We want a small UFO-shaped drone that kids fly with their hands, with no remote. You toss it up, it hovers indoors, and it backs away from a hand held 5 to 10 cm off. We sell online only, 200,000 a year, and returns eat our margin. It has to survive the courier and must not switch itself on in the parcel. If a motor dies, we want to swap it with a screwdriver and no soldering. It should look like mirror gold, because the photo sells it.

Keep it under 130 mm across, 55 mm tall and 40 g. I want six minutes of hover per charge, and a recharge in 45 minutes or less from the USB-A to Micro-B leads we already stock (5 V, socket opening 6.9 × 1.85 mm), with a light that shows when it's done. It must still climb when the battery is nearly flat. A flat palm must never touch a blade. For strength, allow 10 N pressed on top, 15 N sideways where a hand catches the edge, 15 N sideways on whatever it stands on, and 20 N from a thumb on the switch.

Factory cost has to stay under $9 in its box. The maker is a plastics moulder with a robot assembly line. Their tools open straight, with no side actions, and they have nobody to solder wires by hand.

**Design reasoning**

## What a hand-flown saucer has to do

The craft needs lift, a sideways push, a sense of where the hand is, and a guard all round. I budget 36 g against the 40 g limit, so it weighs 0.353 N. If the guard costs 12 % of the thrust, four rotors must each give 0.353 / (4 × 0.88) = 0.100 N.

The strength cases are 10 N on the crown, 15 N on the rim, 15 N on a foot and 20 N on the button. A parcel adds stacking loads far above 10 N, so the box has to carry those.

## Rotors, cell and cage size

| Choice | Taken | Alternative | Why it loses |
|---|---|---|---|
| Lift | four fixed-pitch rotors | two coaxial rotors | they climb and yaw, but need a tilting mechanism to back away from a hand |
| Cage | 115 mm, 39 mm propellers | 130 mm, 45 mm propellers | about 3 g more lattice; hover power changes by (39/36)^1.5 × 39/45 = 0.98, no real gain |
| Motor | brushed coreless, direct drive | brushless | six transistors a motor where a brushed one needs one; the $9 decides |
| Cell | 200 mAh | 400 mAh | 9.6 minutes from a full discharge, but 41 g, over the limit, and the low-battery thrust ratio falls from 1.28 to 1.12 |
| Chassis | part of the lower cage | separate middle frame with its own rim ring | a 1.3 × 3 mm ring of this diameter adds 1.6 g and another large tool |

The rotor axes form a 43 mm square, which leaves 4 mm between the discs. At blade height the tips clear the nearest screw boss by 3 mm.

## Thrust against motor and cell

All four drives use a 6 × 15 mm motor with a 0.8 mm shaft.

- **Hover:** estimated at 31,400 rpm and 0.38 mN·m, so 0.00038 × 3,288 rad/s = 1.25 W at each shaft.
- **Full throttle:** about 37,000 rpm and 0.53 mN·m at half charge. Thrust grows with speed squared: (37/31.4)² = 1.39 times the weight. Near empty I estimate 1.28.
- **Current:** 4 × 0.98 = 3.9 A. The cell gives 25 × 0.2 = 5 A, and its plug 4 A through two ways a pole.
- **Bearings:** the motor's own two bushes carry the propeller. The frame has none.

The controller limits the total to 4 A and stops the motors if one is blocked.

## A lattice that takes a hand

The dome's skin is 1.2 mm thick. Its narrow spokes are only 1 mm wide, so each of the eight spokes gets a keel that makes it 2.4 mm deep. With 10 N shared by eight spokes over 41 mm, held at both ends, the moment is 1.25 × 41 / 2 = 26 N·mm. On 0.9 × 2.4² / 6 = 0.86 mm³ that gives 30 MPa, against about 50 for PC/ABS. A narrow spoke of skin alone would see over 100 MPa.

The cages meet at mid-rim, 27 mm above the ground. Eight plates join an upper and a lower ring with 7.9 mm of open height between them. Four pins locate the cages and four screws hold them.

Below, each motor stands in a pod that ends in a 3.9 mm peg, so the motor mounts are also the feet. A 15 N knock 1 mm above the ground puts 15 × 4 = 60 N·mm on the peg's root, about 10 MPa.

## Hub, cell and board

The cell lies flat in a 34.4 mm hub, on the craft's axis. The board sits 3.1 mm above it, and a foam pad between them holds the cell down. One cover closes the hub, clamps the board and reaches out with four arms to cap the motors. Each cap leaves 0.1 mm beside the can and 0.2 mm over it. Three crush ribs in the pod grip the can.

The status lamps shine up through the cover, but the solid crown is above them and the craft must be tipped over to plug in. So the charge lamp sits under the board, over a 2 mm hole in the floor beside the cell. Its 1.5 mm face lies 11 mm behind the hole's mouth, so it shows up to (1 + 0.75) / 11 = 0.16 off the upright, or 48 mm to either side for an eye 300 mm away.

## Seeing the hand

Pulsed infrared with simple receivers suits the price. Emitters look forward, backward and down. Soft sleeves shield the side ones, and rigid tubes shield the downward pair. The 41 mm radius ring of the lower lattice is notched from 13.7 up to 15 mm to let the side beams out.

## A button that stays off in the parcel

The button ends 0.2 mm above the plane of the feet, so a flat surface can't press it. It has 0.35 mm of free travel before it meets the switch. A post on the cover stands 0.5 mm beyond the point where the switch bottoms.

## Materials and tools

At 200,000 a year every plastic piece earns its own tool. Windows shut off between core and cavity, and the sensor slots open upward, so no tool needs a side action.

| Piece | Material | Process | What it asks of the shape |
|---|---|---|---|
| Upper and lower cage | PC/ABS, gold metallised | injection moulding | central gate, drafted windows |
| Cover | ABS, gold metallised | injection moulding | everything inside opens downward |
| Propellers, two of each hand | PP | injection moulding | gate on the hub's axis so both blades fill alike |
| Button | ABS | injection moulding | hollow, gated at the hidden flange |
| Light sleeve | TPE | injection moulding | bore open at both ends |
| Sensor tube | PP | injection moulding | core pins meet at the lens seat |
| Cell pad | foam | die cutting | flat strip stock |
| Board | FR4 | etched, routed, reflowed | 0.5 mm inside corners |

ABS and PC/ABS both take a bright metallised finish. The cages take the knocks and get the tougher PC/ABS; the cover and button lie inside them and stay in cheaper ABS. PP lets a blade bend against an obstacle and recover.

## Bought parts and leads

We buy the motors, cell, emitters, receivers, charge lamp, switch, Micro-B socket, plugs with their board sockets and eight 1.4 × 7 mm screws. Each motor's leads turn under its tail, climb a groove beside the can, pass a 0.9 mm pinch slot and end in a keyed plug on top of the board. The cell's five leads come up through a notch in the board. Robots can press these plugs home, and a repair needs no iron.

## Building it and opening it again

1. Drop the button, then the cell with its pad, into the lower cage.
2. Lower in the tested board with its optics.
3. Push in the motors and press their plugs home, the cell's last.
4. Fit the cover and drive four screws from below.
5. Press on the propellers. Pips pair the clockwise ones with their arms.
6. Set the upper cage's pins in the lower cage's holes and drive four screws from below.

To change a motor, take off the upper cage, the propellers and the cover, then unplug it and pull it from its pod.

## Check against the brief

| Target | Verdict |
|---|---|
| 130 mm across, 55 mm tall | met: 115 and 47.2 mm |
| 40 g | 36 g estimated, 38 g with the larger cell, which leaves 2 g for the added ribs; to be confirmed by weighing |
| Six minutes of hover | missed: 0.74 Wh / 7.6 W = 5.8 min from a full discharge, and the low-voltage stop comes earlier; I expect 4.6 to 5.6. A 280 mAh cell charged at 0.5 A would give 1.04 Wh / 8.3 W = 7.5 min, or 6.0 with the same early stop, at the cost of 2 g, a roomier hub and a thrust near empty of 1.21 times the weight; but 2 g of added ribs would leave 6.0 / (40/38)^1.5 = 5.6 min, so cell, hub and closer lattice have to be worked out together within the 40 g, and timed |
| Recharge in 45 min | to be tested: 0.2 Ah / 0.4 A = 30 min, or 0.28 Ah / 0.5 A = 34 min with the larger cell, plus the taper at the end |
| Stock USB lead | met: Micro-B socket in the floor, opening 6.9 × 1.85 mm |
| Charge light | met from above: the lamp turns from red to green behind a hole in the floor, which faces up while the craft charges; how well it shows from aside, or when the lead rocks the craft on its domed crown, is to be tested |
| Climbs when nearly flat | to be tested: 1.28 times its weight estimated, or 1.21 with the larger cell, before the added ribs |
| Starts on a toss, hovers indoors | to be tested: the board has a gyroscope and an accelerometer, but catching the toss and holding height have yet to be worked out |
| Backs away at 5 to 10 cm | to be tested; a hand at either flank is unseen until the craft yaws, so the controller must keep it turning in hover, at a rate to be tested; a hand above is never seen, which needs an upward sensor unless the buyer says that side doesn't count |
| Palm clear of blades | met for a flat palm: it bears on rings and ribs, and the blade tips stay 57.5 − 30.4 − 19.5 = 7.6 mm inside the rim |
| 10 N on top | to be tested: 30 MPa worked above |
| 15 N on the rim | to be tested: not worked above; the rim's rings, plates and spokes must be, before release |
| 15 N on a foot | to be tested: 10 MPa at the peg; pod and arm not worked, and still to be calculated |
| 20 N on the switch | to be tested: the 3 N switch and the board take the push until the post is reached, so the switch's overload rating and the board's bending have to be checked first |
| Off in the parcel | to be tested in its box: a flat surface can't press the button, and the packing, which could, must be relieved under the hub; it isn't drawn yet |
| Survives the courier | to be tested in its box |
| Motor swap without soldering | to be tested: eight screws, four propellers to pull off and a plug, but the flattened crush ribs must still grip the new can |
| Mirror gold | metallised; gloss to be approved on first mouldings |
| Straight tools, no hand soldering | met for the tools: windows shut off and slots open upward; met for the motor and cell leads, which plug in; the optics' legs must be machine-soldered with the board |
| $9 | not costed, and must be, box included, before tools are ordered; brushed direct drive, simple infrared and tools without slides serve it, but the PC/ABS cages and larger cell add to it |

Two dangers remain. Openings under the blades reach about 12 mm, with the blades some 8 mm above them, the dome's windows reach about 11 mm, with the blades some 11 mm below them, and the 7.9 mm high slots in the rim leave the blade tips about 8 mm inside, so a child's fingertip can get in. More ribs in the dome and below, and uprights in the rim slots, must keep a toy-test finger probe off the blades; their weight and drag have to be worked into hover and climb. An age grade and a warning come on top. And the thin lattice that keeps the craft light would break under a firm squeeze if it were ABS, which could bare the blades; both cages are of tougher, dearer PC/ABS, but by the sum above the dome's spokes reach its 50 MPa at 10 × 50 / 30 = 17 N, less than one thumb's 20 N. They need deeper keels or more ribs, and must still pass a squeeze test before release.

The closer, stronger lattice and the larger cell with its hub are not in the model that follows. They hold up its release, since they alter the mouldings; the turning is only program, but must be tested before release too: if no rate will do, the flanks need sensors, and those alter the hub. An upward sensor isn't in the model either and would have to see past the solid crown, so the buyer must decide on it before release.

design.py (build123d, millimetres) builds the pieces and their assembly, and ends with product, the parts list, where each made piece names the folder of its shop programs. Its other words: bodies: what moves as one, the first standing still; joins: how the copies of a body hold; joints: a tree, each at 0 in the pose drawn; stops: copies that meet at the end of a range; followers: pushed along until they touch; cables: drawn only; order: each copy with the way it comes from, and how far; show: about six seconds of the product at work; yearly: how many are made in a year; spec: the ratings, loads, sizes and flows of such a product; drives: what moves each axis; balances: it walks, flies, swims or balances. Part 1 of 2:

FILE: design.py
"""Hand-controlled mini quadcopter in a gold lattice saucer. The shells are drawn at their height over the feet."""

import functools
from math import cos, hypot, radians, sin, tan

from build123d import *


# Mouldings
WALL = 0.95
DRAFT = 1
RIB_DRAFT = 0.6
SEAT_DRAFT = 0.8

# Rim: two rings, joined by eight plates that meet at the seam
CAGE_R = 57.5
SEAM_Z = 27
RIM_LEAN, RIM_T = 4, 1.3
RIM_RING_R = 56.1  # inside
LOWER_RING_R = 55.8  # inside
UPPER_RING_Z, UPPER_RING_H = 31.3, 1.6
LOWER_RING_Z = (21.9, 23.4)
PLATES = 8
PLATE_W = 10.5
PLATE_FILLET = 1.8
POST_R, POST_D = 55.3, 3.3  # dowel posts behind the broad spokes
PIN_D, PIN_L, PIN_PLAY = 1.3, 2, 0.2
SOCKET_POST_D, SOCKET_DEPTH = 3.9, 4.2  # round the pin's hole, which also cores it
RIM_SCREW_R = 54.4
FORK_W = 4.9
RIM_SEAT_Z = 24.6

# Dome
TOP_Z = 47.2
CROWN_SPHERE = 85
DOME_SLOPE, FLANK_SLOPE = 10, 50
SHOULDER_AT, SHOULDER_R = 44.1, 12
SKIN = 1.2
CROWN_R = 12.5
RIB_W = 1
SPOKE_W = 3.1
RIB_ROUND = 0.3
CHEVRONS = [(15.6, 20.3, 20.3, 1.3), (26.5, 39.8, 39.3, RIB_W), (38.3, 57.6, 56.2, RIB_W)]  # radius on the vein, on the broad spoke and on the narrow one; width
WINDOW_FILLET, SLIVER_FILLET = 0.55, 0.4
PAD_R, PAD_D = 55.4, 7  # round pad at the foot of each broad spoke
NECK = [(57, 0.9), (52.3, 2.5)]  # radius and half width where the chevrons gather on a narrow spoke
KEEL_DEPTH, KEEL_W = 2.4, 0.9
KEEL_R = (CROWN_R - 2, POST_R - POST_D / 2 + 0.1)  # from under the crown into the dowel post
EJECTOR_R, EJECTOR_Z, EJECTOR_D = 38.1, 38.7, 1.3  # ejector pads on the keels

# Lower lattice
DECK_Z = 17.8
DECK_T = 1.3
OUTER_RING = (51.2, 52.5)
OUTER_RING_Z = (15.9, 17.3)
BAND_R, BAND_Z, RING_T = 41, 13.7, 1.2
BAND_NOTCH_W, BAND_NOTCH_Z = 12, 15
INNER_RING_Z = 16.3
STAY_W, STAY_Z = 1.5, 15.4
STAY_PAD_D = 2.2  # ejector pads where the stays cross the band

# Hub
HUB_R, HUB_T = 17.2, 1.15
HUB_Z = 3
FLOOR_Z = 4.4  # the floor takes the sprue, and is thicker than the walls that it feeds
HUB_FILLET = 1
TRAY_Z = 13.5  # underside of the arms
CHANNEL_W = 4.8
CHEEK_T, CHEEK_Z = 1.3, 9
STOP_Y, STOP_T, STOP_TOP = 9.5, 1.2, 7.5  # ribs beside the cell
CELL_PLAY = 0.5
BAFFLE_POCKET = (6, 1, 2.6)  # cores the foot of each baffle from below
GATE_D = 1.7  # sprues of both cages, on the axis
DIMPLE_D, DIMPLE_H = 2, 0.6  # where the lower one is drilled off

# Pods and motors
ROTOR_PITCH = 43
ROTOR_R = hypot(ROTOR_PITCH, ROTOR_PITCH) / 2
POD_D, POD_Z = 7.9, 5
PEG_D, PEG_CORE_D = 3.9, 2
POD_WINDOW_W, POD_WINDOW_Z = 4.4, 9.1
LEAD_ROOM_D, LEAD_ROOM_Z = 4.9, 6
GROOVE_AT, GROOVE_D = 3.15, 1.6  # the leads climb beside the can
MOTOR_D, MOTOR_L = 6, 15
MOTOR_SEAT_D = 6.04
CRUSH_RIBS, CRUSH_W, CRUSH_GRIP = 3, 0.8, 0.2  # knife-edged ribs that the can flattens, tight on the diameter
MOTOR_Z = 22.6  # front face
SHAFT_D, SHAFT_L = 0.8, 4.5
NOSE_D = 2.2
LEAD_IN = 0.3

# Cover
COVER_PROFILE = [(2, 25), (13, 23.6), (16.6, 21.4), (16.9, DECK_Z)]
SKIRT_T = 1.15
COVER_WINDOWS = 8
COVER_WINDOW_R = (5.5, 12)
COVER_RIB_W = 1.6
ARM_W = 4.6
ARM_Z = (19.2, 21.4)
CAP_D, CAP_Z, CAP_ROUND = 8.2, 23.8, 1.2
CAP_HOLE_D = 3.5
CAP_PLAY, CAP_LIFT = 0.1, 0.2  # beside and over the can
CAP_WINDOW_W, CAP_WINDOW_Z = 2.4, 21.2
ARM_SCREW_AT = (22.3, -0.85)  # along the arm, and across it to leave the leads one side
PILLAR_D, PILLAR_Z = 3.6, (13, 16.5)  # the lower cage's half of that boss
PINCH_W = 0.9  # a rib pinches both leads against the pillar
CLAMP_AT = (12.4, -3.4)  # ribs that hold the board down
BUTTON_STOP_X, BUTTON_STOP_SIZE = 14.75, (3.4, 1.5)  # post that keys the cover beside the board, and backs up the button
OVERTRAVEL = 0.5  # the switch bottoms this far before the button would meet the post
PIP_D, PIP_H, PIP_R = 0.9, 0.25, 4.5  # pips pair the clockwise propellers with their arms

# Screws: 1.4 mm thread-forming, pan head
SCREW_D, SCREW_L = 1.4, 7
SCREW_HEAD_D, SCREW_HEAD_H = 2.7, 1.15
PILOT_D, CLEAR_D, COUNTERBORE_D = 1.1, 1.6, 3
RIM_PILOT_L, ARM_PILOT_L = 5.5, 4.1
BOSS_D = 3

# Propellers, heights from the hub's lower face
PROP_Z = 23.5
PROP_HUB_D, PROP_NECK_D, PROP_HUB_H = 3.8, 3.3, 5.9
PROP_BAND = (2.2, 4.4)
PROP_BORE_D = 0.75
BLADE = [(1, 2.4, 28, 3.3), (3, 2.9, 28, 3.3), (6.3, 4.6, 24, 3.4), (10, 5.6, 19, 3.7), (13.7, 5.4, 14, 4), (17, 4.2, 11, 4.3), (18.7, 2.8, 10, 4.45), (19.5, 1.2, 10, 4.5)]  # radius, chord, angle, height
BLADE_T, BLADE_EDGE, BLADE_CAMBER = 0.8, 0.45, 0.1  # the thinnest that PP fills
ROTORS = {"rear right": (45, 1, 40), "rear left": (135, -1, 10), "front left": (225, 1, 47), "front right": (315, -1, 53)}  # arm, sense (1: anticlockwise), blade

# Board and cell
BOARD_W, BOARD_T, BOARD_CORNER = 27, 0.8, 2.5
BOARD_Z = 14.5
BOARD_TOP = BOARD_Z + BOARD_T
BOARD_PLAY = 0.25
TAB_W, TAB_Y = 5.2, 17.2  # a tab in each sensor port carries an emitter and clocks the board
NOTCH_X, NOTCH_Y = (3.3, 7.5), -11.9  # the cell's leads come up here
ROUTER_R = 0.5
CELL_L, CELL_W, CELL_T = 25, 17, 7  # the bare 701725 pouch
GUARD_L, GUARD_W, GUARD_T = 2, 15.5, 4  # protection board under tape, beyond the pouch
BAY_Y = (CELL_L + GUARD_L) / 2 + CELL_PLAY
PAD_SIZE, PAD_AT, PAD_CORNER = (8, 7, 4.5), (0, 0), 1  # foam, squeezed by 31 %
PLUG_PITCH, PLUG_GRIP = 1.2, 0.015
SOCKET_FRONT, SOCKET_BACK, SOCKET_H, PLUG_H = 2.5, 2, 1.4, 1.65
MOTOR_SOCKET_R = 13.6
CELL_SOCKET_AT = (5.9, -2.2)
CELL_LEADS = ("red", "red", "yellow", "black", "black")  # yellow: the thermistor
MOTOR_WIRE, CELL_WIRE = 0.5, 0.7

# Optics
SENSOR_Z = 9.8
PORT_W = 5.9
BAFFLE_T = 1.35  # a baffle parts each port from the cell's bay and shuts the sleeve's rear
PORT_Y = BAY_Y + BAFFLE_T
SLEEVE_D, SLEEVE_MOUTH_Y = 5.4, 24.5
SLEEVE_Y = PORT_Y + 0.15  # rear end
SLEEVE_L = SLEEVE_MOUTH_Y - SLEEVE_Y
SLEEVE_GRIP = 0.2  # stretched over the lamp
FOOT_H, FOOT_L, LIP_T = BOARD_Z - SENSOR_Z, TAB_Y + 0.05 - SLEEVE_Y, 0.8  # the sleeve's foot bears on the underside of the board's tab, and its lip on the tab's end
LED_D, LED_FLANGE_D, LED_FLANGE_T, LED_L = 3, 3.8, 1, 5.15  # T-1 package
LED_IN = 2.4  # flange from the sleeve's rear end
LED_PITCH, LED_LEG, LED_HOLE = 2.54, 0.5, 0.95
SIDE_LEG_Y = SLEEVE_Y + 0.45
DOWN_AT, RECEIVER_AT = (-11.7, -4.8), (11.7, 4.8)  # emitter and receiver look down from either side of the cell
RECEIVER_PITCH, RECEIVER_LEG, RECEIVER_HOLE = 1.27, 0.4, 0.75
FITTING_Z, FITTING_PLAY = HUB_Z + 0.2, 0.3  # where the sensor tubes and the charge socket end in the floor, and the room round them
TUBE_D, TUBE_BORE_D = 5.4, 3.2
TUBE_SEAT_Z = FITTING_Z + 1 + LED_L  # the lens lies 1 inside the mouth
SIDE_RECEIVER_Y = 9.6  # they stand on the board and look out through the cover's skirt
MINICAST_SIZE, MINICAST_LENS_R, MINICAST_LENS_Z = (5, 2.8, 6.95), 2, 4.25  # Vishay Minicast package
MINICAST_PITCH, MINICAST_HOLE = 2.54, 0.9
LEG_TOP = BOARD_TOP + 0.5

# Charge socket: USB Micro-B, whose opening is 6.9 x 1.85
JACK_AT = (-11.3, 3.4)
JACK_OPENING, JACK_SHELL, JACK_DEPTH = (1.85, 6.9), 0.3, 3.5
JACK_LEGS = [(-1.075, -2.8, 1.2), (-1.075, 2.8, 1.2), (1.075, 0, 1.6)]  # the shell's three legs: place and length of their slots
JACK_SLOT_W = 0.5

# Charge lamp: under the board, over a hole in the floor
LAMP_AT, LAMP_SIZE, LAMP_HOLE_D = (9.5, 11.3), (1.6, 1.5, 0.55), 2

# Button
BUTTON_AT = (12.7, -3)
BUTTON_D, BUTTON_Z = 4.6, 0.2
BUTTON_PLAY, BUTTON_GAP = 0.15, 0.35  # in its guide and under the switch
FLANGE_D, FLANGE_T = 5.7, 1.2
BUTTON_CORE_D, GUIDE_T = 2.4, 1.25
SWITCH_AT = (11.1, BUTTON_AT[1])
SWITCH_SIZE, SWITCH_H = (2.8, 4.2, 1.4), 1.9
SWITCH_TRAVEL = 0.35  # it clicks at 0.25
PLUNGER_D = 1.6
BUTTON_TOP = BOARD_Z - SWITCH_H - BUTTON_GAP
GUIDE_Z = BUTTON_TOP - FLANGE_T
BUTTON_STROKE = BUTTON_GAP + SWITCH_TRAVEL

ON_END = (Align.CENTER, Align.CENTER, Align.MIN)
OUTWARD = (Align.MIN, Align.CENTER)


def lean(height, angle=DRAFT):
    return height * tan(radians(angle))


def polar(radius, angle):
    return radius * cos(radians(angle)), radius * sin(radians(angle))


def rim_r(z):
    return CAGE_R - lean(abs(z - SEAM_Z), RIM_LEAN)


def turned(*points):
    """A solid of revolution about Z through (radius, height) points."""
    with BuildPart() as solid:
        with BuildSketch(Plane.XZ):
            Polygon(*points, align=None)
        revolve(axis=Axis.Z)
    return solid.part


def drafted(d, z, to, angle=DRAFT, x=0):
    """A round boss or core pin, d across at z, that widens toward the height "to"."""
    return Pos(x, 0) * turned((0, z), (d / 2, z), (d / 2 + lean(abs(to - z), angle), to), (0, to))


def pilot_hole(z, d, depth, x=0, lead_in=LEAD_IN):
    """A cored hole with a lead-in, from the face at z; depth is negative downward."""
    return Pos(x, 0) * turned((0, z), (d / 2 + lead_in, z), (d / 2, z + (lead_in if depth > 0 else -lead_in)), (d / 2, z + depth), (0, z + depth))


def rim_gaps(ring_z):
    """The eight openings between the plates, from a rim ring to past the seam."""
    way = 1 if ring_z < SEAM_Z else -1
    half = CAGE_R * sin(radians(180 / PLATES)) - PLATE_W / 2
    reach = abs(SEAM_Z - ring_z) + 1
    with BuildPart() as gap:
        with BuildSketch(Plane.YZ.offset(CAGE_R - 8)) as opening:
            Polygon(*[(-half, ring_z), (half, ring_z), (half + lean(reach, 3), ring_z + way * reach), (-half - lean(reach, 3), ring_z + way * reach)][::way], align=None)
            fillet([v for v in opening.vertices() if abs(v.Y - ring_z) < 0.01], PLATE_FILLET)
        extrude(amount=10)
    return [Rot(0, 0, (k + 0.5) * 360 / PLATES) * gap.part for k in range(PLATES)]


def around(shape, first=0):
    return [Rot(0, 0, first + 90 * k) * shape for k in range(4)]


def both_ways(shape):
    return [shape, Rot(0, 0, 180) * shape]


# ---------------------------------------------------------------- upper cage

def dome_section(inset, base=SEAM_Z):
    """Half section of the solid saucer, inset under its skin, from the height "base" up."""
    centre_z = TOP_Z - CROWN_SPHERE
    shoulder_z = centre_z + (CROWN_SPHERE - SHOULDER_R - SHOULDER_AT * sin(radians(DOME_SLOPE))) / cos(radians(DOME_SLOPE))
    with BuildSketch(Plane.XZ) as section:
        with BuildLine():
            crown = CenterArc((0, centre_z), CROWN_SPHERE - inset, 90, -DOME_SLOPE)
            shoulder = CenterArc((SHOULDER_AT, shoulder_z), SHOULDER_R - inset, 90 - DOME_SLOPE, DOME_SLOPE - FLANK_SLOPE)
            Line(crown @ 1, shoulder @ 0)
            flank = PolarLine(shoulder @ 1, ((shoulder @ 1).Y - base) / sin(radians(FLANK_SLOPE)), -FLANK_SLOPE)
            Polyline(flank @ 1, (0, base), crown @ 0)
        make_face()
        Polygon((0, SEAM_Z), (CAGE_R, SEAM_Z), (rim_r(TOP_Z + 1), TOP_Z + 1), (0, TOP_Z + 1), align=None, mode=Mode.INTERSECT)
    return section.sketch


@functools.cache
def dome(inset, base=SEAM_Z):
    with BuildPart() as solid:
        revolve(dome_section(inset, base), axis=Axis.Z)
    return solid.part


def dome_windows():
    """The windows of one eighth of the dome, between a broad spoke on X and a narrow one."""
    sector, vein = 360 / PLATES, 180 / PLATES
    with BuildSketch() as plan:
        Circle(RIM_RING_R + lean(TOP_Z - UPPER_RING_Z, RIB_DRAFT))
        Polygon((0, 0), (2 * CAGE_R, 0), polar(2 * CAGE_R, sector), align=None, mode=Mode.INTERSECT)
        Circle(CROWN_R, mode=Mode.SUBTRACT)
        Rectangle(CAGE_R, SPOKE_W, align=OUTWARD, mode=Mode.SUBTRACT)
        for angle in (vein, sector):
            Rectangle(CAGE_R, RIB_W, rotation=angle, align=OUTWARD, mode=Mode.SUBTRACT)
        for node, broad, narrow, width in CHEVRONS:
            for foot in (polar(broad, 0), polar(narrow, sector)):
                SlotArc(Edge.make_line(polar(node, vein), foot), width, mode=Mode.SUBTRACT)
        with Locations((PAD_R, 0)):
            Circle(PAD_D / 2, mode=Mode.SUBTRACT)
        Polygon(*NECK, *[(r, -w) for r, w in NECK[::-1]], rotation=sector, align=None, mode=Mode.SUBTRACT)
    windows = []
    for window in plan.faces():
        with BuildSketch() as rounded:
            add(window)
            fillet(rounded.vertices(), WINDOW_FILLET if window.area > 20 else SLIVER_FILLET)
        windows.append(rounded.face())
    return windows


def upper_room():
    """All that lies under the dome's skin and inside the rim."""
    return dome(SKIN, UPPER_RING_Z) + turned((0, SEAM_Z), (CAGE_R - RIM_T, SEAM_Z), (CAGE_R - RIM_T - lean(UPPER_RING_Z - SEAM_Z, RIB_DRAFT), UPPER_RING_Z), (0, UPPER_RING_Z))


def make_upper_cage():
    with BuildPart() as windows:
        for window in dome_windows():
            extrude(Pos(0, 0, TOP_Z) * window, amount=TOP_Z - UPPER_RING_Z + 0.1, dir=(0, 0, -1), taper=RIB_DRAFT)
        mirror(about=Plane.XZ)
    with BuildPart() as keel:  # deepens each of the eight spokes
        extrude(dome_section(SKIN / 2), amount=KEEL_W / 2, both=True)
        extrude(dome_section(KEEL_DEPTH), amount=KEEL_W, both=True, mode=Mode.SUBTRACT)
        with Locations((KEEL_R[0], 0, SEAM_Z)):
            Box(KEEL_R[1] - KEEL_R[0], 2 * KEEL_W, TOP_Z, align=(Align.MIN, Align.CENTER, Align.MIN), mode=Mode.INTERSECT)
        add(drafted(EJECTOR_D, EJECTOR_Z, EJECTOR_Z + 2, x=EJECTOR_R))
    with BuildPart() as post:
        add(drafted(POST_D, SEAM_Z, TOP_Z, DRAFT, POST_R))
        add(dome(SKIN / 3), mode=Mode.INTERSECT)
        with Locations((POST_R, 0)):
            add(turned((0, SEAM_Z - PIN_L), (PIN_D / 2 - LEAD_IN, SEAM_Z - PIN_L), (PIN_D / 2, SEAM_Z - PIN_L + LEAD_IN), (PIN_D / 2, SEAM_Z), (0, SEAM_Z)))
    with BuildPart() as boss:
        add(drafted(BOSS_D, SEAM_Z, TOP_Z, DRAFT, RIM_SCREW_R))
        with BuildSketch(Plane.XY.offset(SEAM_Z)):
            with Locations((RIM_SCREW_R, 0)):
                Rectangle(CAGE_R - RIM_SCREW_R - WALL / 2, 1.2, align=OUTWARD)  # web to the plate
        extrude(amount=UPPER_RING_Z + 1 - SEAM_Z, taper=-DRAFT)
        add(dome(SKIN / 3), mode=Mode.INTERSECT)
        add(pilot_hole(SEAM_Z, PILOT_D, RIM_PILOT_L, RIM_SCREW_R), mode=Mode.SUBTRACT)
    with BuildPart() as cage:
        add(dome(0))
        add(upper_room(), mode=Mode.SUBTRACT)
        add(around(windows.part), mode=Mode.SUBTRACT)
        facing = [(face, face.normal_at(0.5, 0.5).Z) for face in cage.faces()]
        flanks = {edge for face, up in facing if 0 < up < 0.03 for edge in face.edges()}
        fillet([edge for face, up in facing if up > 0.5 for edge in face.edges() if edge in flanks], RIB_ROUND)
        add(rim_gaps(UPPER_RING_Z), mode=Mode.SUBTRACT)
        low, high, inner = UPPER_RING_Z, UPPER_RING_Z + UPPER_RING_H, RIM_RING_R - 0.25
        add(turned((inner, low), (rim_r(low), low), (rim_r(high - 0.4), high - 0.4), (rim_r(high) - 0.3, high), (inner + lean(UPPER_RING_H), high)))
        add(around(keel.part) + around(keel.part, 45) + around(post.part) + around(boss.part, 45))
    return cage.part


# ---------------------------------------------------------------- lower cage

DISH_TOP = [(BAND_R + 1, DECK_Z), (OUTER_RING[0], OUTER_RING_Z[1]), (LOWER_RING_R, LOWER_RING_Z[1])]
DISH_UNDER = [(rim_r(LOWER_RING_Z[0]) - 0.4, LOWER_RING_Z[0]), (OUTER_RING[1] - 0.9, OUTER_RING_Z[0] - 0.2), (BAND_R + 1, DECK_Z - DECK_T)]


def dish_windows():
    """The eight sectors between the spokes."""
    with BuildSketch() as plan:
        Circle(CAGE_R + 3)
        Circle(HUB_R - WALL, mode=Mode.SUBTRACT)
        for width, first in ((SPOKE_W, 0), (STAY_W, 45)):
            with PolarLocations(0, 4, first):
                Rectangle(CAGE_R + 4, width, align=OUTWARD, mode=Mode.SUBTRACT)
    return plan.faces()


def tray(grow, z):
    """Plan of the board's square pocket with the four arm channels."""
    with BuildSketch(Plane.XY.offset(z)) as plan:
        Rectangle(BOARD_W + 2 * (BOARD_PLAY + grow), BOARD_W + 2 * (BOARD_PLAY + grow))
        for angle in (45, 135):
            Rectangle(2 * (ROTOR_R - MOTOR_D / 2 - WALL + 3 * grow), CHANNEL_W + 2 * grow, rotation=angle)
    return plan.sketch


def port(grow=0):
    """The slot, open to the top, in which a side sleeve lies."""
    half, high = PORT_W / 2 + grow, DECK_Z - SENSOR_Z
    with BuildPart() as slot:
        with BuildSketch(Plane.XZ.offset(PORT_Y - WALL / 2)):
            with BuildLine():
                Polyline((half, SENSOR_Z), (half + lean(high), DECK_Z), (-half - lean(high), DECK_Z), (-half, SENSOR_Z))
                ThreePointArc((-half, SENSOR_Z), (0, SENSOR_Z - half), (half, SENSOR_Z))
            make_face()
        extrude(amount=ROTOR_R - PORT_Y + WALL / 2 - (0.2 if grow else 0.7))
    return slot.part


@functools.cache
def lower_hollows():
    """What the core forms below the deck: hub, tray, sensor slots and motor seats."""
    room_r = HUB_R - HUB_T
    baffle_w, baffle_slope = PORT_W + 2 * WALL, lean(BOARD_Z - FLOOR_Z, RIB_DRAFT)
    with BuildPart() as ribs:
        with BuildSketch(Plane.XY.offset(BOARD_Z)):
            with Locations((0, BAY_Y + WALL / 2)):
                Rectangle(baffle_w, HUB_R - BAY_Y, align=(Align.CENTER, Align.MIN))  # ties the baffle to the wall
        extrude(amount=FLOOR_Z - BOARD_Z, taper=-RIB_DRAFT)
        with BuildSketch(Plane.XY.offset(STOP_TOP)):
            with Locations((CELL_W / 2 + CELL_PLAY, STOP_Y), (-CELL_W / 2 - CELL_PLAY - 6, STOP_Y)):
                Rectangle(6, STOP_T, align=OUTWARD)
        extrude(amount=FLOOR_Z - STOP_TOP, taper=-RIB_DRAFT)
        mirror(about=Plane.XZ)
        with Locations(BUTTON_AT):
            add(drafted(BUTTON_D + 2 * (BUTTON_PLAY + GUIDE_T), GUIDE_Z, FLOOR_Z, RIB_DRAFT))
    with BuildPart() as baffle:
        with BuildSketch(Plane.XY.offset(BOARD_Z)):
            with Locations((0, BAY_Y + baffle_slope)):
                Rectangle(baffle_w, BAFFLE_T - baffle_slope, align=(Align.CENTER, Align.MIN))
        extrude(amount=FLOOR_Z - BOARD_Z, taper=-RIB_DRAFT)
    with BuildPart() as pillar:  # the cover's boss lands on it, over the leads
        along, across = ARM_SCREW_AT
        with BuildSketch(Plane.XY.offset(PILLAR_Z[1])):
            with Locations((along, across - 1)):
                SlotCenterToCenter(2, PILLAR_D, rotation=90)
            with Locations((along, across + PILLAR_D / 2 + PINCH_W + 1)):
                SlotOverall(2, WALL, rotation=90)
        extrude(amount=BOARD_Z - PILLAR_Z[1], taper=-RIB_DRAFT)
    tail, seat_r = MOTOR_Z - MOTOR_L, MOTOR_SEAT_D / 2
    with BuildPart() as seat:
        add(turned((0, 1), (PEG_CORE_D / 2 - lean(5), 1), (PEG_CORE_D / 2, LEAD_ROOM_Z), (LEAD_ROOM_D / 2, LEAD_ROOM_Z), (LEAD_ROOM_D / 2 + lean(2), tail), (seat_r, tail),
                   (seat_r + lean(DECK_Z - tail, SEAT_DRAFT), DECK_Z - LEAD_IN), (seat_r + LEAD_IN, DECK_Z), (0, DECK_Z)))
        with BuildSketch(Plane.XY.offset(tail)):
            with PolarLocations((MOTOR_D - CRUSH_GRIP + CRUSH_W) / 2, CRUSH_RIBS):
                RegularPolygon(CRUSH_W / 2, 4)
        crush = extrude(amount=DECK_Z - tail - 1.5, mode=Mode.SUBTRACT)
        extrude(crush.faces().group_by(Axis.Z)[-1], amount=1, taper=14, mode=Mode.SUBTRACT)  # lead-in
        with BuildSketch(Plane.XY.offset(LEAD_ROOM_Z)):
            with Locations((-GROOVE_AT + 1, 0)):
                SlotCenterToCenter(2, GROOVE_D)
        extrude(amount=DECK_Z - LEAD_ROOM_Z, taper=-RIB_DRAFT)
        with BuildSketch(Plane.XY.offset(BOARD_Z)):
            with Locations((-GROOVE_AT - 2, 0)):
                Rectangle(3, GROOVE_D + 0.6, align=OUTWARD)  # the leads turn into the arm
        extrude(amount=DECK_Z - BOARD_Z, taper=-DRAFT)
    with BuildPart() as hollows:
        add(drafted(2 * room_r, FLOOR_Z, DECK_Z))
        extrude(tray(lean(DECK_Z - BOARD_Z), DECK_Z), amount=BOARD_Z - DECK_Z, taper=DRAFT)
        add(ribs.part, mode=Mode.SUBTRACT)
        add(both_ways(port()))
        add(both_ways(baffle.part) + around(pillar.part, 45), mode=Mode.SUBTRACT)
        add(around(Pos(ROTOR_R, 0) * seat.part, 45))
        for at, d, top, mouth in ((BUTTON_AT, BUTTON_D + 2 * BUTTON_PLAY, GUIDE_Z, LEAD_IN / 3), *((at, TUBE_D + 2 * FITTING_PLAY, FLOOR_Z, LEAD_IN) for at in (DOWN_AT, RECEIVER_AT))):
            with Locations(at):
                add(turned((0, HUB_Z), (d / 2, HUB_Z), (d / 2 + lean(top - HUB_Z, RIB_DRAFT), top - mouth), (d / 2 + mouth, top), (0, top)))
        with BuildSketch(Plane.XY.offset(HUB_Z)):
            with Locations(JACK_AT):
                RectangleRounded(*(side + 2 * (JACK_SHELL + FITTING_PLAY) for side in JACK_OPENING), 0.6)
        extrude(amount=FLOOR_Z - HUB_Z, taper=-14)  # the whole hole is its lead-in
        with Locations(LAMP_AT):
            add(drafted(LAMP_HOLE_D, HUB_Z, FLOOR_Z))  # the charge lamp shines out
    return hollows.part


def screw_wells():
    """The holes from below for the rim's screws and the cover's."""
    with BuildPart() as holes:
        add(drafted(COUNTERBORE_D, RIM_SEAT_Z, STAY_Z, 1.5 * DRAFT, RIM_SCREW_R))
        add(drafted(CLEAR_D, SEAM_Z, RIM_SEAT_Z, 2 * DRAFT, RIM_SCREW_R))
        with Locations(ARM_SCREW_AT):
            add(pilot_hole(PILLAR_Z[0], CLEAR_D, PILLAR_Z[1] - PILLAR_Z[0], lead_in=LEAD_IN / 2))
    return around(holes.part, 45)


def make_lower_cage():
    low, high = LOWER_RING_Z
    with BuildPart() as rim:
        add(turned((CAGE_R, SEAM_Z), (CAGE_R - RIM_T, SEAM_Z), (CAGE_R - RIM_T - lean(SEAM_Z - high, RIB_DRAFT), high), (LOWER_RING_R, high), (LOWER_RING_R + lean(high - low), low), (rim_r(low), low)))
        add(rim_gaps(high), mode=Mode.SUBTRACT)
    with BuildPart() as dish:
        add(turned((HUB_R - WALL / 2, DECK_Z), *DISH_TOP, (DISH_UNDER[0][0], high), *DISH_UNDER, (HUB_R - WALL / 2, DECK_Z - DECK_T)))
        for window in dish_windows():
            extrude(Pos(0, 0, OUTER_RING_Z[0] - 0.5) * window, amount=high - OUTER_RING_Z[0] + 1, dir=(0, 0, 1), taper=RIB_DRAFT, mode=Mode.SUBTRACT)
    with BuildPart() as rings:
        for r, z in ((BAND_R, BAND_Z), (ROTOR_R, INNER_RING_Z)):
            top = RING_T / 2 + lean(DECK_Z - z, RIB_DRAFT)
            add(turned((r - RING_T / 2, z), (r + RING_T / 2, z), (r + top, DECK_Z), (r - top, DECK_Z)))
        with BuildSketch(Plane.XZ) as notch:  # lets the side beams out
            with Locations((0, BAND_NOTCH_Z)):
                Trapezoid(BAND_NOTCH_W + 3, 2, 50, align=(Align.CENTER, Align.MAX))
            fillet(notch.vertices().group_by(Axis.Y)[-1], 1.5)
        extrude(amount=CAGE_R, both=True, mode=Mode.SUBTRACT)
        (inner, outer), (under, over) = OUTER_RING, OUTER_RING_Z
        add(turned((inner, over), (inner + lean(over - under), under), (outer - 0.5, under), (outer - lean(1), under + 0.6), (outer, over)))
    with BuildPart() as stay:  # from a pod to the outer ring
        with BuildSketch(Plane.XZ):
            Polygon((ROTOR_R, STAY_Z), (BAND_R, STAY_Z), (OUTER_RING[0] + 0.3, OUTER_RING_Z[0] + 0.2), (OUTER_RING[0] + 0.3, DECK_Z - 1), (ROTOR_R, DECK_Z - 1), align=None)
        extrude(amount=WALL / 2, both=True)
        add(drafted(STAY_PAD_D, STAY_Z, DECK_Z, DRAFT, BAND_R))
    with BuildPart() as posts:
        with BuildSketch(Plane.XY.offset(SEAM_Z)):
            with PolarLocations(RIM_SCREW_R + 2, 4, 45):
                SlotCenterToCenter(4, FORK_W)  # the screw's well opens on the flank
        extrude(amount=STAY_Z - SEAM_Z, taper=-DRAFT)
        add(around(drafted(SOCKET_POST_D, SEAM_Z, OUTER_RING_Z[0], RIB_DRAFT, POST_R)))
        add(turned((0, SEAM_Z), (0, DISH_UNDER[1][1]), DISH_UNDER[1], DISH_UNDER[0], (CAGE_R - WALL / 2, SEAM_Z)), mode=Mode.INTERSECT)
    with BuildPart() as hub:
        add(drafted(2 * HUB_R, HUB_Z, DECK_Z))
        fillet(hub.edges().sort_by(Axis.Z)[0], HUB_FILLET)
        extrude(tray(WALL + lean(DECK_Z - TRAY_Z), DECK_Z), amount=TRAY_Z - DECK_Z, taper=DRAFT)
        add(around(Pos(ARM_SCREW_AT) * drafted(PILLAR_D, PILLAR_Z[0], TRAY_Z), 45))
    with BuildPart() as pocket:
        with BuildSketch(Plane.XY.offset(HUB_Z)):
            with Locations((0, BAY_Y + WALL + BAFFLE_POCKET[1] / 2)):
                SlotOverall(*BAFFLE_POCKET[:2])
        extrude(amount=BAFFLE_POCKET[2], taper=DRAFT)
    with BuildPart() as cheeks:
        with BuildSketch(Plane.YZ) as side:
            mouth = -SLEEVE_MOUTH_Y
            Polygon((-HUB_R + 0.7, DECK_Z), (-ROTOR_R, DECK_Z), (-ROTOR_R, INNER_RING_Z), (mouth - 0.5, INNER_RING_Z - 2), (mouth, CHEEK_Z), (-HUB_R + 0.7, CHEEK_Z), align=None)
            fillet(side.vertices().group_by(Axis.Y)[0].sort_by(Axis.X)[0], 1.5)
        extrude(amount=PORT_W, both=True)
        add(port(CHEEK_T), mode=Mode.INTERSECT)
    with BuildPart() as pod:
        add(drafted(POD_D, POD_Z, DECK_Z))
        fillet(pod.edges().sort_by(Axis.Z)[0], 0.5)
        add(drafted(PEG_D, 0, POD_Z))
        fillet(pod.edges().sort_by(Axis.Z)[0], 0.3)
        add(drafted(GROOVE_D + 2 * WALL, POD_Z, DECK_Z, RIB_DRAFT, -GROOVE_AT))
    with BuildPart() as windows:
        with BuildSketch(Plane.XZ.offset(ROTOR_PITCH / 2 + PEG_D / 2 + 0.3)) as opening:
            with GridLocations(ROTOR_PITCH, 0, 2, 1), Locations((0, POD_WINDOW_Z)):
                Trapezoid(POD_WINDOW_W + 0.2, POD_WINDOW_Z - POD_Z + 1, 87, align=(Align.CENTER, Align.MAX))
            fillet(opening.vertices().group_by(Axis.Y)[-1], 1)
        extrude(amount=POD_D / 2)
        mirror(about=Plane.XZ)
    with BuildPart() as cage:
        add([dish.part, rim.part, rings.part, hub.part])
        add([posts.part, *around(stay.part, 45)])
        add(around(Pos(ROTOR_R, 0) * pod.part, 45) + both_ways(cheeks.part))
        add(lower_hollows(), mode=Mode.SUBTRACT)
        add([windows.part, *both_ways(pocket.part), turned((0, HUB_Z), (DIMPLE_D / 2, HUB_Z), (0, HUB_Z + DIMPLE_H))], mode=Mode.SUBTRACT)
        add(screw_wells() + around(pilot_hole(SEAM_Z, PIN_D + PIN_PLAY, -SOCKET_DEPTH, POST_R)), mode=Mode.SUBTRACT)
    return cage.part


# ---------------------------------------------------------------- cover

@functools.cache
def cover_room():
    """What the core forms inside the cover: the space over the board and the four motor sockets."""
    (_, top), (knee_r, knee_z), (edge_r, edge_z), (foot_r, _) = COVER_PROFILE
    socket_r = MOTOR_D / 2 + CAP_PLAY
    with BuildPart() as socket:
        add(turned((0, DECK_Z), (socket_r + 0.15, DECK_Z), (socket_r + lean(4, RIB_DRAFT), DECK_Z + 0.5), (socket_r, MOTOR_Z - 0.2), (socket_r - 0.4, MOTOR_Z + CAP_LIFT), (0, MOTOR_Z + CAP_LIFT)))
    with BuildPart() as doorway:
        with BuildSketch(Plane.XY.offset(DECK_Z)):
            with Locations((foot_r - 3, 0)):
                Rectangle(3.5, ARM_W - 0.4, align=OUTWARD)
        extrude(amount=ARM_Z[0] - DECK_Z, taper=DRAFT)
    with BuildPart() as lookout:  # for a side receiver
        with BuildSketch(Plane.XY.offset(DECK_Z)):
            with Locations((0, foot_r - 3)):
                Rectangle(PORT_W - 0.4, 3.5, align=(Align.CENTER, Align.MIN))
        extrude(amount=edge_z - 0.7 - DECK_Z, taper=DRAFT)
    with BuildPart() as room:
        add(turned((0, DECK_Z), (foot_r - SKIRT_T, DECK_Z), (edge_r - WALL, edge_z - 0.6), (knee_r - 0.3, knee_z - WALL), (0, top - WALL + 0.25)))
        add(around(Pos(ROTOR_R, 0) * socket.part, 45) + around(doorway.part, 45) + both_ways(lookout.part))
    return room.part


def make_cover():
    (lamp_r, top), (foot_r, _) = COVER_PROFILE[0], COVER_PROFILE[-1]
    with BuildPart() as arm:
        with BuildSketch(Plane.YZ.offset(foot_r - 2)) as section:
            with Locations((0, ARM_Z[0])):
                Trapezoid(ARM_W, ARM_Z[1] - ARM_Z[0], 88, align=(Align.CENTER, Align.MIN))
            fillet(section.vertices().group_by(Axis.Y)[-1], 1)
        extrude(amount=ROTOR_R - foot_r + 2)
    with BuildPart() as cap:
        add(drafted(CAP_D - 2 * lean(CAP_Z - DECK_Z, RIB_DRAFT), CAP_Z, DECK_Z, RIB_DRAFT))
        fillet(cap.edges().sort_by(Axis.Z)[-1], CAP_ROUND)
        add(drafted(CAP_HOLE_D, MOTOR_Z - 1, CAP_Z), mode=Mode.SUBTRACT)
        with BuildSketch(Plane.YZ.offset(MOTOR_D / 2 - 0.3)) as opening:
            with Locations((0, CAP_WINDOW_Z)):
                Trapezoid(CAP_WINDOW_W, 3, 93, align=(Align.CENTER, Align.MIN))
            fillet(opening.vertices().group_by(Axis.Y)[0], 0.7)
        window = extrude(amount=2, mode=Mode.PRIVATE)
        add([Rot(0, 0, angle) * window for angle in (-90, 0, 90)], mode=Mode.SUBTRACT)
    with BuildSketch(Plane.XY.offset(top + 1)) as windows:
        Circle(COVER_WINDOW_R[1])
        Circle(COVER_WINDOW_R[0], mode=Mode.SUBTRACT)
        with PolarLocations(0, COVER_WINDOWS):
            Rectangle(foot_r, COVER_RIB_W, align=OUTWARD, mode=Mode.SUBTRACT)
        fillet(windows.vertices(), WINDOW_FILLET)
    skin = turned((0, DECK_Z), *COVER_PROFILE[::-1], (0, top))
    under_roof = turned((0, HUB_Z), (foot_r, HUB_Z), *[(r - 0.2, z - 0.4) for r, z in COVER_PROFILE[-2:0:-1]], (0, COVER_PROFILE[1][1] - 0.4))
    with BuildPart() as clamp:  # a rib from the roof that ends on the board
        with BuildSketch(Plane.XY.offset(BOARD_TOP)):
            with Locations((CLAMP_AT[0] + 1, CLAMP_AT[1])):
                SlotCenterToCenter(2, WALL)
        extrude(amount=top - BOARD_TOP, taper=-RIB_DRAFT)
        add(under_roof, mode=Mode.INTERSECT)
    with BuildPart() as stop:  # passes the board's edge; there are two, so that the cover fits either way round
        with BuildSketch(Plane.XY.offset(BUTTON_TOP + BUTTON_STROKE + OVERTRAVEL)):
            with Locations((BUTTON_STOP_X, BUTTON_AT[1])):
                SlotOverall(*BUTTON_STOP_SIZE, rotation=90)
        extrude(amount=top - BUTTON_TOP, taper=-RIB_DRAFT)
        add(under_roof, mode=Mode.INTERSECT)
    with BuildPart() as cover:
        add(skin)
        add(around(arm.part, 45))
        with PolarLocations(ROTOR_R, 4, 45):
            add(drafted(CAP_D - 1, CAP_Z, DECK_Z), mode=Mode.SUBTRACT)
            add(cap.part)
        add(cover_room(), mode=Mode.SUBTRACT)
        extrude(windows.sketch, amount=ARM_Z[1] - top - 1, taper=DRAFT, mode=Mode.SUBTRACT)
        add(drafted(2 * lamp_r - 0.2, ARM_Z[1], top), mode=Mode.SUBTRACT)  # the status lamps shine through
        add(around(clamp.part) + both_ways(stop.part))
        add(around(Pos(ARM_SCREW_AT) * drafted(BOSS_D, PILLAR_Z[1], ARM_Z[0], RIB_DRAFT), 45))
        add(around(Pos(ARM_SCREW_AT) * pilot_hole(PILLAR_Z[1], PILOT_D, ARM_PILOT_L), 45), mode=Mode.SUBTRACT)
        with Locations(*[polar(ROTOR_R - CAP_D / 2 - 1.5, angle) for angle, sense, _ in ROTORS.values() if sense < 0]):
            add(drafted(PIP_D, ARM_Z[1] + PIP_H, ARM_Z[1], 20))
    return cover.part


# ---------------------------------------------------------------- propellers, button, sleeve, pad, board

def blade_section(radius, chord, angle, height):
    rise, land = lean(chord / 2, angle), BLADE_EDGE / 2
    thick = min(BLADE_T / 2, land + chord / 12)
    camber = BLADE_CAMBER * chord / 4
    with BuildSketch(Plane.YZ.offset(radius)) as section:
        with BuildLine():
            for way in (1, -1):
                ThreePointArc((-chord / 2, height - rise + way * land), (0, height + camber + way * (thick + 0.01)), (chord / 2, height + rise + way * land))
                Line((way * chord / 2, height + way * rise - land), (way * chord / 2, height + way * rise + land))
        make_face()
    return section.sketch


def make_propeller_ccw():
    with BuildPart() as blade:
        loft([blade_section(*row) for row in BLADE])
    with BuildPart() as propeller:
        add(turned((0, 0), (PROP_NECK_D / 2 - 0.5, 0), (PROP_NECK_D / 2, 0.6), (PROP_NECK_D / 2 + lean(2), PROP_BAND[0] - 0.3), (PROP_HUB_D / 2, PROP_BAND[0]), (PROP_HUB_D / 2, PROP_BAND[1]),
                   (PROP_HUB_D / 2 - lean(2, 2), PROP_HUB_H), (0, PROP_HUB_H)))
        fillet(propeller.edges().sort_by(Axis.Z)[-1], 0.9)
        add([blade.part, Rot(0, 0, 180) * blade.part])
        add(pilot_hole(0, PROP_BORE_D, MOTOR_Z + SHAFT_L - PROP_Z), mode=Mode.SUBTRACT)
    return propeller.part


def make_propeller_cw():
    with BuildPart() as propeller:
        add(make_propeller_ccw())
        mirror(about=Plane.XZ, mode=Mode.REPLACE)
        root_z = BLADE[1][3]
        add(both_ways(drafted(PIP_D, root_z + BLADE_T + PIP_H, root_z, 5, PIP_R)))
    return propeller.part


def make_button():
    r, seat, top = BUTTON_D / 2, GUIDE_Z - BUTTON_Z, BUTTON_TOP - BUTTON_Z
    with BuildPart() as button:
        add(turned((0, 0), (r - lean(seat, RIB_DRAFT), 0), (r, seat), (FLANGE_D / 2, seat), (FLANGE_D / 2, top), (0, top)))
        fillet(button.edges().sort_by(Axis.Z)[0], r - 0.3)
        add(drafted(BUTTON_CORE_D - 2 * lean(top - 2), 2, top), mode=Mode.SUBTRACT)
    return button.part


def make_sleeve():
    """Along Z from its rear end; the foot points to +Y."""
    r, bore_r, shoulder = SLEEVE_D / 2, (LED_D - SLEEVE_GRIP) / 2, LED_IN + LED_FLANGE_T
    with BuildPart() as sleeve:
        add(drafted(SLEEVE_D, SLEEVE_L, 0, RIB_DRAFT))
        fillet(sleeve.edges().sort_by(Axis.Z)[-1], 0.3)
        with BuildSketch(Plane.YZ):
            Polygon((0, 0), (FOOT_H, 0), (FOOT_H, FOOT_L), (DECK_Z - SENSOR_Z, FOOT_L), (DECK_Z - SENSOR_Z, FOOT_L + LIP_T), (0, FOOT_L + LIP_T), align=None)
        extrude(amount=r - 0.1, both=True)
        add(turned((0, 0), (LED_FLANGE_D / 2 + 0.15, 0), (LED_FLANGE_D / 2 + 0.05, shoulder), (LED_D / 2 + 0.15, shoulder), (bore_r, shoulder + LEAD_IN),
                   (bore_r, LED_IN + LED_L - LED_D / 2), (r - 0.8, SLEEVE_L), (0, SLEEVE_L)), mode=Mode.SUBTRACT)
        Box(LED_PITCH + LED_LEG + 0.3, FOOT_H, 2 * (SIDE_LEG_Y - SLEEVE_Y), align=(Align.CENTER, Align.MIN, Align.MIN), mode=Mode.SUBTRACT)  # groove for the legs
    return sleeve.part


def make_sensor_tube():
    """Spacer and light shield, from the board to the floor; the lens's flange holds it against the board."""
    length, seat = BOARD_Z - FITTING_Z, BOARD_Z - TUBE_SEAT_Z
    with BuildPart() as tube:
        add(drafted(TUBE_D, length, 0, RIB_DRAFT))
        add(drafted(TUBE_BORE_D, seat, 0, RIB_DRAFT), mode=Mode.SUBTRACT)
        add(drafted(LED_FLANGE_D + 0.1, seat, length, RIB_DRAFT), mode=Mode.SUBTRACT)
        chamfer(tube.edges().group_by(Axis.Z)[-1], LEAD_IN / 2)
    return tube.part


def make_cell_pad():
    with BuildPart() as pad:
        with BuildSketch():
            RectangleRounded(*PAD_SIZE[:2], PAD_CORNER)
        extrude(amount=PAD_SIZE[2])
    return pad.part


LEAD_HOLES = {
    "front emitter": ([(x * LED_PITCH / 2, -SIDE_LEG_Y) for x in (-1, 1)], LED_HOLE),
    "rear emitter": ([(x * LED_PITCH / 2, SIDE_LEG_Y) for x in (1, -1)], LED_HOLE),
    "down emitter": ([(DOWN_AT[0], DOWN_AT[1] + y * LED_PITCH / 2) for y in (-1, 1)], LED_HOLE),
    "down receiver": ([(RECEIVER_AT[0], RECEIVER_AT[1] + y * RECEIVER_PITCH) for y in (-1, 0, 1)], RECEIVER_HOLE),
    "front receiver": ([(x * MINICAST_PITCH, -SIDE_RECEIVER_Y) for x in (-1, 0, 1)], MINICAST_HOLE),
    "rear receiver": ([(x * MINICAST_PITCH, SIDE_RECEIVER_Y) for x in (1, 0, -1)], MINICAST_HOLE),
}


def board_outline():
    with BuildSketch() as outline:
        Rectangle(BOARD_W, BOARD_W)
        chamfer(outline.vertices(), BOARD_CORNER)
        Rectangle(TAB_W, 2 * TAB_Y)
        with Locations((NOTCH_X[0], NOTCH_Y)):
            Rectangle(NOTCH_X[1] - NOTCH_X[0], TAB_Y, align=(Align.MIN, Align.MAX), mode=Mode.SUBTRACT)
        fillet([v for v in outline.vertices() if abs(v.Y - NOTCH_Y) < 0.01 or (abs(v.X) < TAB_W / 2 + 0.01 and abs(v.Y) < TAB_Y - 1)], ROUTER_R)
    return outline.sketch


def make_board():
    with BuildPart() as board:
        extrude(board_outline(), amount=BOARD_T)
        for spots, d in LEAD_HOLES.values():
            with Locations(*spots):
                Hole(d / 2)
        with BuildSketch():
            for x, y, length in JACK_LEGS:
                with Locations((JACK_AT[0] + x, JACK_AT[1] + y)):
                    SlotOverall(length, JACK_SLOT_W, rotation=90)
        extrude(amount=BOARD_T, mode=Mode.SUBTRACT)
    return board.part


# ---------------------------------------------------------------- bought parts

def make_motor_can():
    with BuildPart() as can:
        with Locations((0, 0, -MOTOR_L)):
            Cylinder(MOTOR_D / 2, MOTOR_L, align=ON_END)
        fillet(can.edges().group_by(Axis.Z)[-1], 0.4)
        Cylinder(NOSE_D / 2, 0.5, align=ON_END)  # front bush
        with Locations((0, 0, -MOTOR_L)):
            Cylinder(MOTOR_D / 2 - 0.5, 0.4, align=ON_END, mode=Mode.SUBTRACT)  # the brush cap lies inside the rolled rim
        with PolarLocations(MOTOR_D * 0.3, 3, 90):
            Hole(0.35, 0.6)
        with Locations((0, 0, 0.5)):
            Hole(SHAFT_D / 2 + 0.03, MOTOR_L - 1.5)
    return can.part


def make_motor_shaft():
    with BuildPart() as shaft:
        with Locations((0, 0, 3 - MOTOR_L)):
            Cylinder(SHAFT_D / 2, SHAFT_L + MOTOR_L - 3, align=ON_END)
        chamfer(shaft.edges().group_by(Axis.Z)[-1], 0.1)
    return shaft.part


def make_cell():
    with BuildPart() as cell:
        with Locations((0, -GUARD_L / 2, 0)):
            Box(CELL_W, CELL_L, CELL_T, align=ON_END)
        fillet(cell.edges().filter_by(Axis.Y), 1.8)
        fillet(cell.faces().sort_by(Axis.Y)[0].edges(), 0.7)
    return cell.part


def make_cell_guard():
    with BuildPart() as guard:
        with Locations((0, CELL_L / 2, CELL_T / 2)):
            Box(GUARD_W, GUARD_L, GUARD_T)
        fillet(guard.faces().sort_by(Axis.Y)[-1].edges(), 0.5)
    return guard.part


def emitter(leg):
    """A T-1 lamp looking along Z, its flange on z = 0; leg: the (y, z) line of its two leads."""
    with BuildPart() as lamp:
        Cylinder(LED_D / 2, LED_L, align=ON_END)
        fillet(lamp.edges().sort_by(Axis.Z)[-1], LED_D / 2 - 0.05)
        Cylinder(LED_FLANGE_D / 2, LED_FLANGE_T, align=ON_END)
        for x in (-LED_PITCH / 2, LED_PITCH / 2):
            with BuildLine() as line:
                points = [(x, y, z) for y, z in leg]
                FilletPolyline(*points, radius=0.5) if len(points) > 2 else Line(*points)
            with BuildSketch():
                with Locations((x, 0)):
                    Rectangle(LED_LEG, LED_LEG)
            sweep(path=line.wire())
    return lamp.part


def make_side_emitter():
    bend = SIDE_LEG_Y - SLEEVE_Y - LED_IN
    return emitter([(0, 0), (0, bend), (LEG_TOP - SENSOR_Z, bend)])


def make_down_emitter():
    return emitter([(0, 0), (0, TUBE_SEAT_Z - LEG_TOP)])


def make_receiver():
    with BuildPart() as receiver:
        Cylinder(LED_D / 2, LED_L, align=ON_END)
        fillet(receiver.edges().sort_by(Axis.Z)[-1], LED_D / 2 - 0.05)
        Cylinder(LED_FLANGE_D / 2, LED_FLANGE_T, align=ON_END)
        with Locations((0, 0, TUBE_SEAT_Z - LEG_TOP)), GridLocations(RECEIVER_PITCH, 0, 3, 1):
            Box(RECEIVER_LEG, RECEIVER_LEG, LEG_TOP - TUBE_SEAT_Z, align=ON_END)
    return receiver.part


def make_side_receiver():
    """It stands on z = 0 and looks along -Y."""
    legs = LEG_TOP - BOARD_Z
    with BuildPart() as receiver:
        with Locations((0, -MINICAST_SIZE[1] / 2, MINICAST_LENS_Z)):
            Sphere(MINICAST_LENS_R, rotation=(90, 0, 0))
        Box(*MINICAST_SIZE, align=ON_END)
        with Locations((0, 0, -legs)), GridLocations(MINICAST_PITCH, 0, 3, 1):
            Box(0.5, 0.4, legs, align=ON_END)
    return receiver.part


def make_charge_socket():
    """It hangs from z = 0, the broad side of its opening toward -X."""
    tall, (thick, wide) = BOARD_Z - FITTING_Z, JACK_OPENING
    with BuildSketch(Plane.XY.offset(-tall)) as opening:
        Rectangle(thick, wide)
        chamfer(opening.vertices().group_by(Axis.X)[-1], 0.75)
    with BuildPart() as socket:
        extrude(offset(opening.sketch, JACK_SHELL), amount=tall)
        extrude(opening.sketch, amount=JACK_DEPTH, mode=Mode.SUBTRACT)
        with Locations((-0.35, 0, JACK_DEPTH - tall)):
            Box(0.6, 5, 2.7, align=(Align.CENTER, Align.CENTER, Align.MAX))  # tongue
        for x, y, length in JACK_LEGS:
            with Locations((x, y)):
                Box(JACK_SHELL - 0.05, length - 0.5, LEG_TOP - BOARD_Z, align=ON_END)
    return socket.part


def make_charge_lamp():
    with BuildPart() as lamp:
        Box(*LAMP_SIZE, align=ON_END)
    return lamp.part


def make_switch_body():
    with BuildPart() as body:
        Box(*SWITCH_SIZE, align=ON_END)
        with Locations((0, 0, SWITCH_SIZE[2])):
            Hole(PLUNGER_D / 2 + 0.05, 0.4 + SWITCH_TRAVEL)
        with GridLocations(1.6, SWITCH_SIZE[1], 2, 2):
            Box(0.6, 0.5, 0.2, align=ON_END)  # terminals
    return body.part


def make_switch_plunger():
    with BuildPart() as plunger:
        with Locations((0, 0, SWITCH_SIZE[2] - 0.4)):
            Cylinder(PLUNGER_D / 2, SWITCH_H - SWITCH_SIZE[2] + 0.4, align=ON_END)
        chamfer(plunger.edges().sort_by(Axis.Z)[-1], 0.1)
    return plunger.part


def plug_plan(ways, grow, z):
    """A plug of 1.2 mm pitch, its wires toward +X, with a key on one side."""
    width = (ways + 0.5) * PLUG_PITCH
    with BuildSketch(Plane.XY.offset(z)) as plan:
        with Locations((-SOCKET_BACK + 0.6 - grow, 0)):
            Rectangle(SOCKET_FRONT + SOCKET_BACK - 0.6 + 2 * grow, width + 2 * grow, align=OUTWARD)
        with Locations((0.5, width / 2)):
            Rectangle(1 + 2 * grow, 0.6 + 2 * grow)
    return plan.sketch


def socket(ways):
    with BuildPart() as housing:
        with Locations(((SOCKET_FRONT - SOCKET_BACK) / 2, 0)):
            Box(SOCKET_FRONT + SOCKET_BACK, (ways + 1.5) * PLUG_PITCH, SOCKET_H, align=ON_END)
        extrude(plug_plan(ways, 0, 0.3), amount=SOCKET_H, mode=Mode.SUBTRACT)
        with Locations((-SOCKET_BACK, 0)), GridLocations(0, PLUG_PITCH, 1, ways):
            Box(0.5, 0.3, 0.15, align=ON_END)  # solder tails
    return housing.part


def plug(ways, wire):
    with BuildPart() as housing:
        extrude(plug_plan(ways, PLUG_GRIP, 0.3), amount=PLUG_H - 0.3)
        chamfer(housing.faces().sort_by(Axis.Z)[0].edges(), 0.1)
        with BuildSketch(Plane.YZ.offset(SOCKET_FRONT)):
            with Locations((0, 1)), GridLocations(PLUG_PITCH, 0, ways, 1):
                Circle(wire / 2 + 0.05)
        extrude(amount=-1, mode=Mode.SUBTRACT)
    return housing.part


def make_motor_socket():
    return socket(2)


def make_motor_plug():
    return plug(2, MOTOR_WIRE)


def make_cell_socket():
    return socket(len(CELL_LEADS))


def make_cell_plug():
    return plug(len(CELL_LEADS), CELL_WIRE)


def make_screw():
    with BuildPart() as screw:
        add(turned((0, -SCREW_L), (0.15, -SCREW_L), (SCREW_D / 2, 1.1 - SCREW_L), (SCREW_D / 2, 0), (SCREW_HEAD_D / 2, 0), (SCREW_HEAD_D / 2, SCREW_HEAD_H), (0, SCREW_HEAD_H)))
        fillet(screw.edges().sort_by(Axis.Z)[-1], 0.5)
        with BuildSketch(Plane.XY.offset(SCREW_HEAD_H)):
            Rectangle(1.5, 0.35)
            Rectangle(0.35, 1.5)
        extrude(amount=-0.7, mode=Mode.SUBTRACT)
    return screw.part


# ---------------------------------------------------------------- assembly

def on_arm(angle, radius, z, across=0):
    x, y = polar(radius, angle)
    dx, dy = polar(across, angle + 90)
    return [x + dx, y + dy, z]

ARMS = [angle for angle, _, _ in ROTORS.values()]
OVER = (180, 0, 0)
CELL_SOCKET_PLACE = Location((*CELL_SOCKET_AT, BOARD_TOP), (0, 0, -90))

if __name__ == "__main__":
    can, shaft, ccw, cw = make_motor_can(), make_motor_shaft(), make_propeller_ccw(), make_propeller_cw()
    sleeve, tube, side_emitter, side_receiver, screw = make_sleeve(), make_sensor_tube(), make_side_emitter(), make_side_receiver(), make_screw()
    motor_socket, motor_plug = make_motor_socket(), make_motor_plug()
    assembly = Compound(children=[
        Location((0, 0, 0)) * make_lower_cage(),  # Lower cage-1
        Location((0, 0, 0)) * make_upper_cage(),  # Upper cage-1
        Location((0, 0, 0)) * make_cover(),  # Cover-1
        *[Location(on_arm(a, ROTOR_R, MOTOR_Z), (0, 0, a)) * can for a in ARMS],  # Motor can
        *[Location(on_arm(a, ROTOR_R, MOTOR_Z)) * shaft for a in ARMS],  # Motor shaft
        *[Location(on_arm(a, ROTOR_R, PROP_Z), (0, 0, blade)) * ccw for a, sense, blade in ROTORS.values() if sense > 0],  # Propeller CCW
        *[Location(on_arm(a, ROTOR_R, PROP_Z), (0, 0, blade)) * cw for a, sense, blade in ROTORS.values() if sense < 0],  # Propeller CW
        Location((0, 0, BOARD_Z)) * make_board(),  # Board-1
        *[Location(on_arm(a, MOTOR_SOCKET_R, BOARD_TOP), (0, 0, a)) * motor_socket for a in ARMS],  # Motor socket
        *[Location(on_arm(a, MOTOR_SOCKET_R, BOARD_TOP), (0, 0, a)) * motor_plug for a in ARMS],  # Motor plug
        CELL_SOCKET_PLACE * make_cell_socket(),  # Cell socket-1
        CELL_SOCKET_PLACE * make_cell_plug(),  # Cell plug-1
        Location((0, 0, FLOOR_Z), (0, 0, 180)) * make_cell(),  # Cell-1
        Location((0, 0, FLOOR_Z), (0, 0, 180)) * make_cell_guard(),  # Cell guard-1
        Location((*PAD_AT, BOARD_Z - PAD_SIZE[2])) * make_cell_pad(),  # Cell pad-1
        *[Rot(0, 0, a) * Location((0, -SLEEVE_Y - LED_IN, SENSOR_Z), (90, 0, 0)) * side_emitter for a in (0, 180)],  # Side emitter
        Location((*DOWN_AT, TUBE_SEAT_Z), (180, 0, 90)) * make_down_emitter(),  # Down emitter-1
        *[Rot(0, 0, a) * Location((0, -SLEEVE_Y, SENSOR_Z), (90, 0, 0)) * sleeve for a in (0, 180)],  # Light sleeve
        *[Location((*at, BOARD_Z), OVER) * tube for at in (DOWN_AT, RECEIVER_AT)],  # Sensor tube
        Location((*RECEIVER_AT, TUBE_SEAT_Z), (180, 0, 90)) * make_receiver(),  # Infrared receiver-1
        *[Rot(0, 0, a) * Location((0, -SIDE_RECEIVER_Y, BOARD_TOP)) * side_receiver for a in (0, 180)],  # Side receiver
        Location((*JACK_AT, BOARD_Z)) * make_charge_socket(),  # Charge socket-1
        Location((*LAMP_AT, BOARD_Z), OVER) * make_charge_lamp(),  # Charge lamp-1
        Location((*SWITCH_AT, BOARD_Z), OVER) * make_switch_body(),  # Switch body-1
        Location((*SWITCH_AT, BOARD_Z), OVER) * make_switch_plunger(),  # Switch plunger-1
        Location((*BUTTON_AT, BUTTON_Z)) * make_button(),  # Button-1
        *[Location(on_arm(a, ARM_SCREW_AT[0], PILLAR_Z[0], ARM_SCREW_AT[1]), OVER) * screw for a in ARMS],  # Screw
        *[Location(on_arm(a, RIM_SCREW_R, RIM_SEAT_Z), OVER) * screw for a in ARMS],  # Screw
    ])


def copies(name, first, last):
    return [f"{name}-{k}" for k in range(first, last + 1)]


def motor_lead(angle, side):
    """Under the motor's tail, up the groove, through the pinch beside the pillar, and with a little slack into the plug."""
    inward, up, tail = on_arm(angle, -1, 0), [0, 0, 1], MOTOR_Z - MOTOR_L + 0.4
    climb, plug_r = ROTOR_R - MOTOR_D / 2 - 0.35, MOTOR_SOCKET_R + SOCKET_FRONT
    pinch_r, pinch = ARM_SCREW_AT[0], ARM_SCREW_AT[1] + PILLAR_D / 2 + PINCH_W / 2
    stations = [(ROTOR_R, tail, side * 0.9, [0, 0, -1]), ((ROTOR_R + climb) / 2, tail - 1.68, side * 0.4, inward), (climb, tail, side * 0.28, up), (climb, BOARD_Z - 0.8, side * 0.28, up),
                (climb - 1.6, BOARD_Z + 0.9, 0.35 + side * 0.28, on_arm(angle, -1, 0, 0.3)), (pinch_r, BOARD_Z + 1.3 + side * 0.17, pinch + side * 0.19, on_arm(angle, -1, 0.45)),
                ((pinch_r + plug_r) / 2, DECK_Z, (pinch + side) / 2, on_arm(angle, -1, 0, -0.3)), (plug_r, BOARD_TOP + 1, side * PLUG_PITCH / 2, inward)]
    return [["frame", on_arm(angle, radius, z, across), way] for radius, z, across, way in stations]
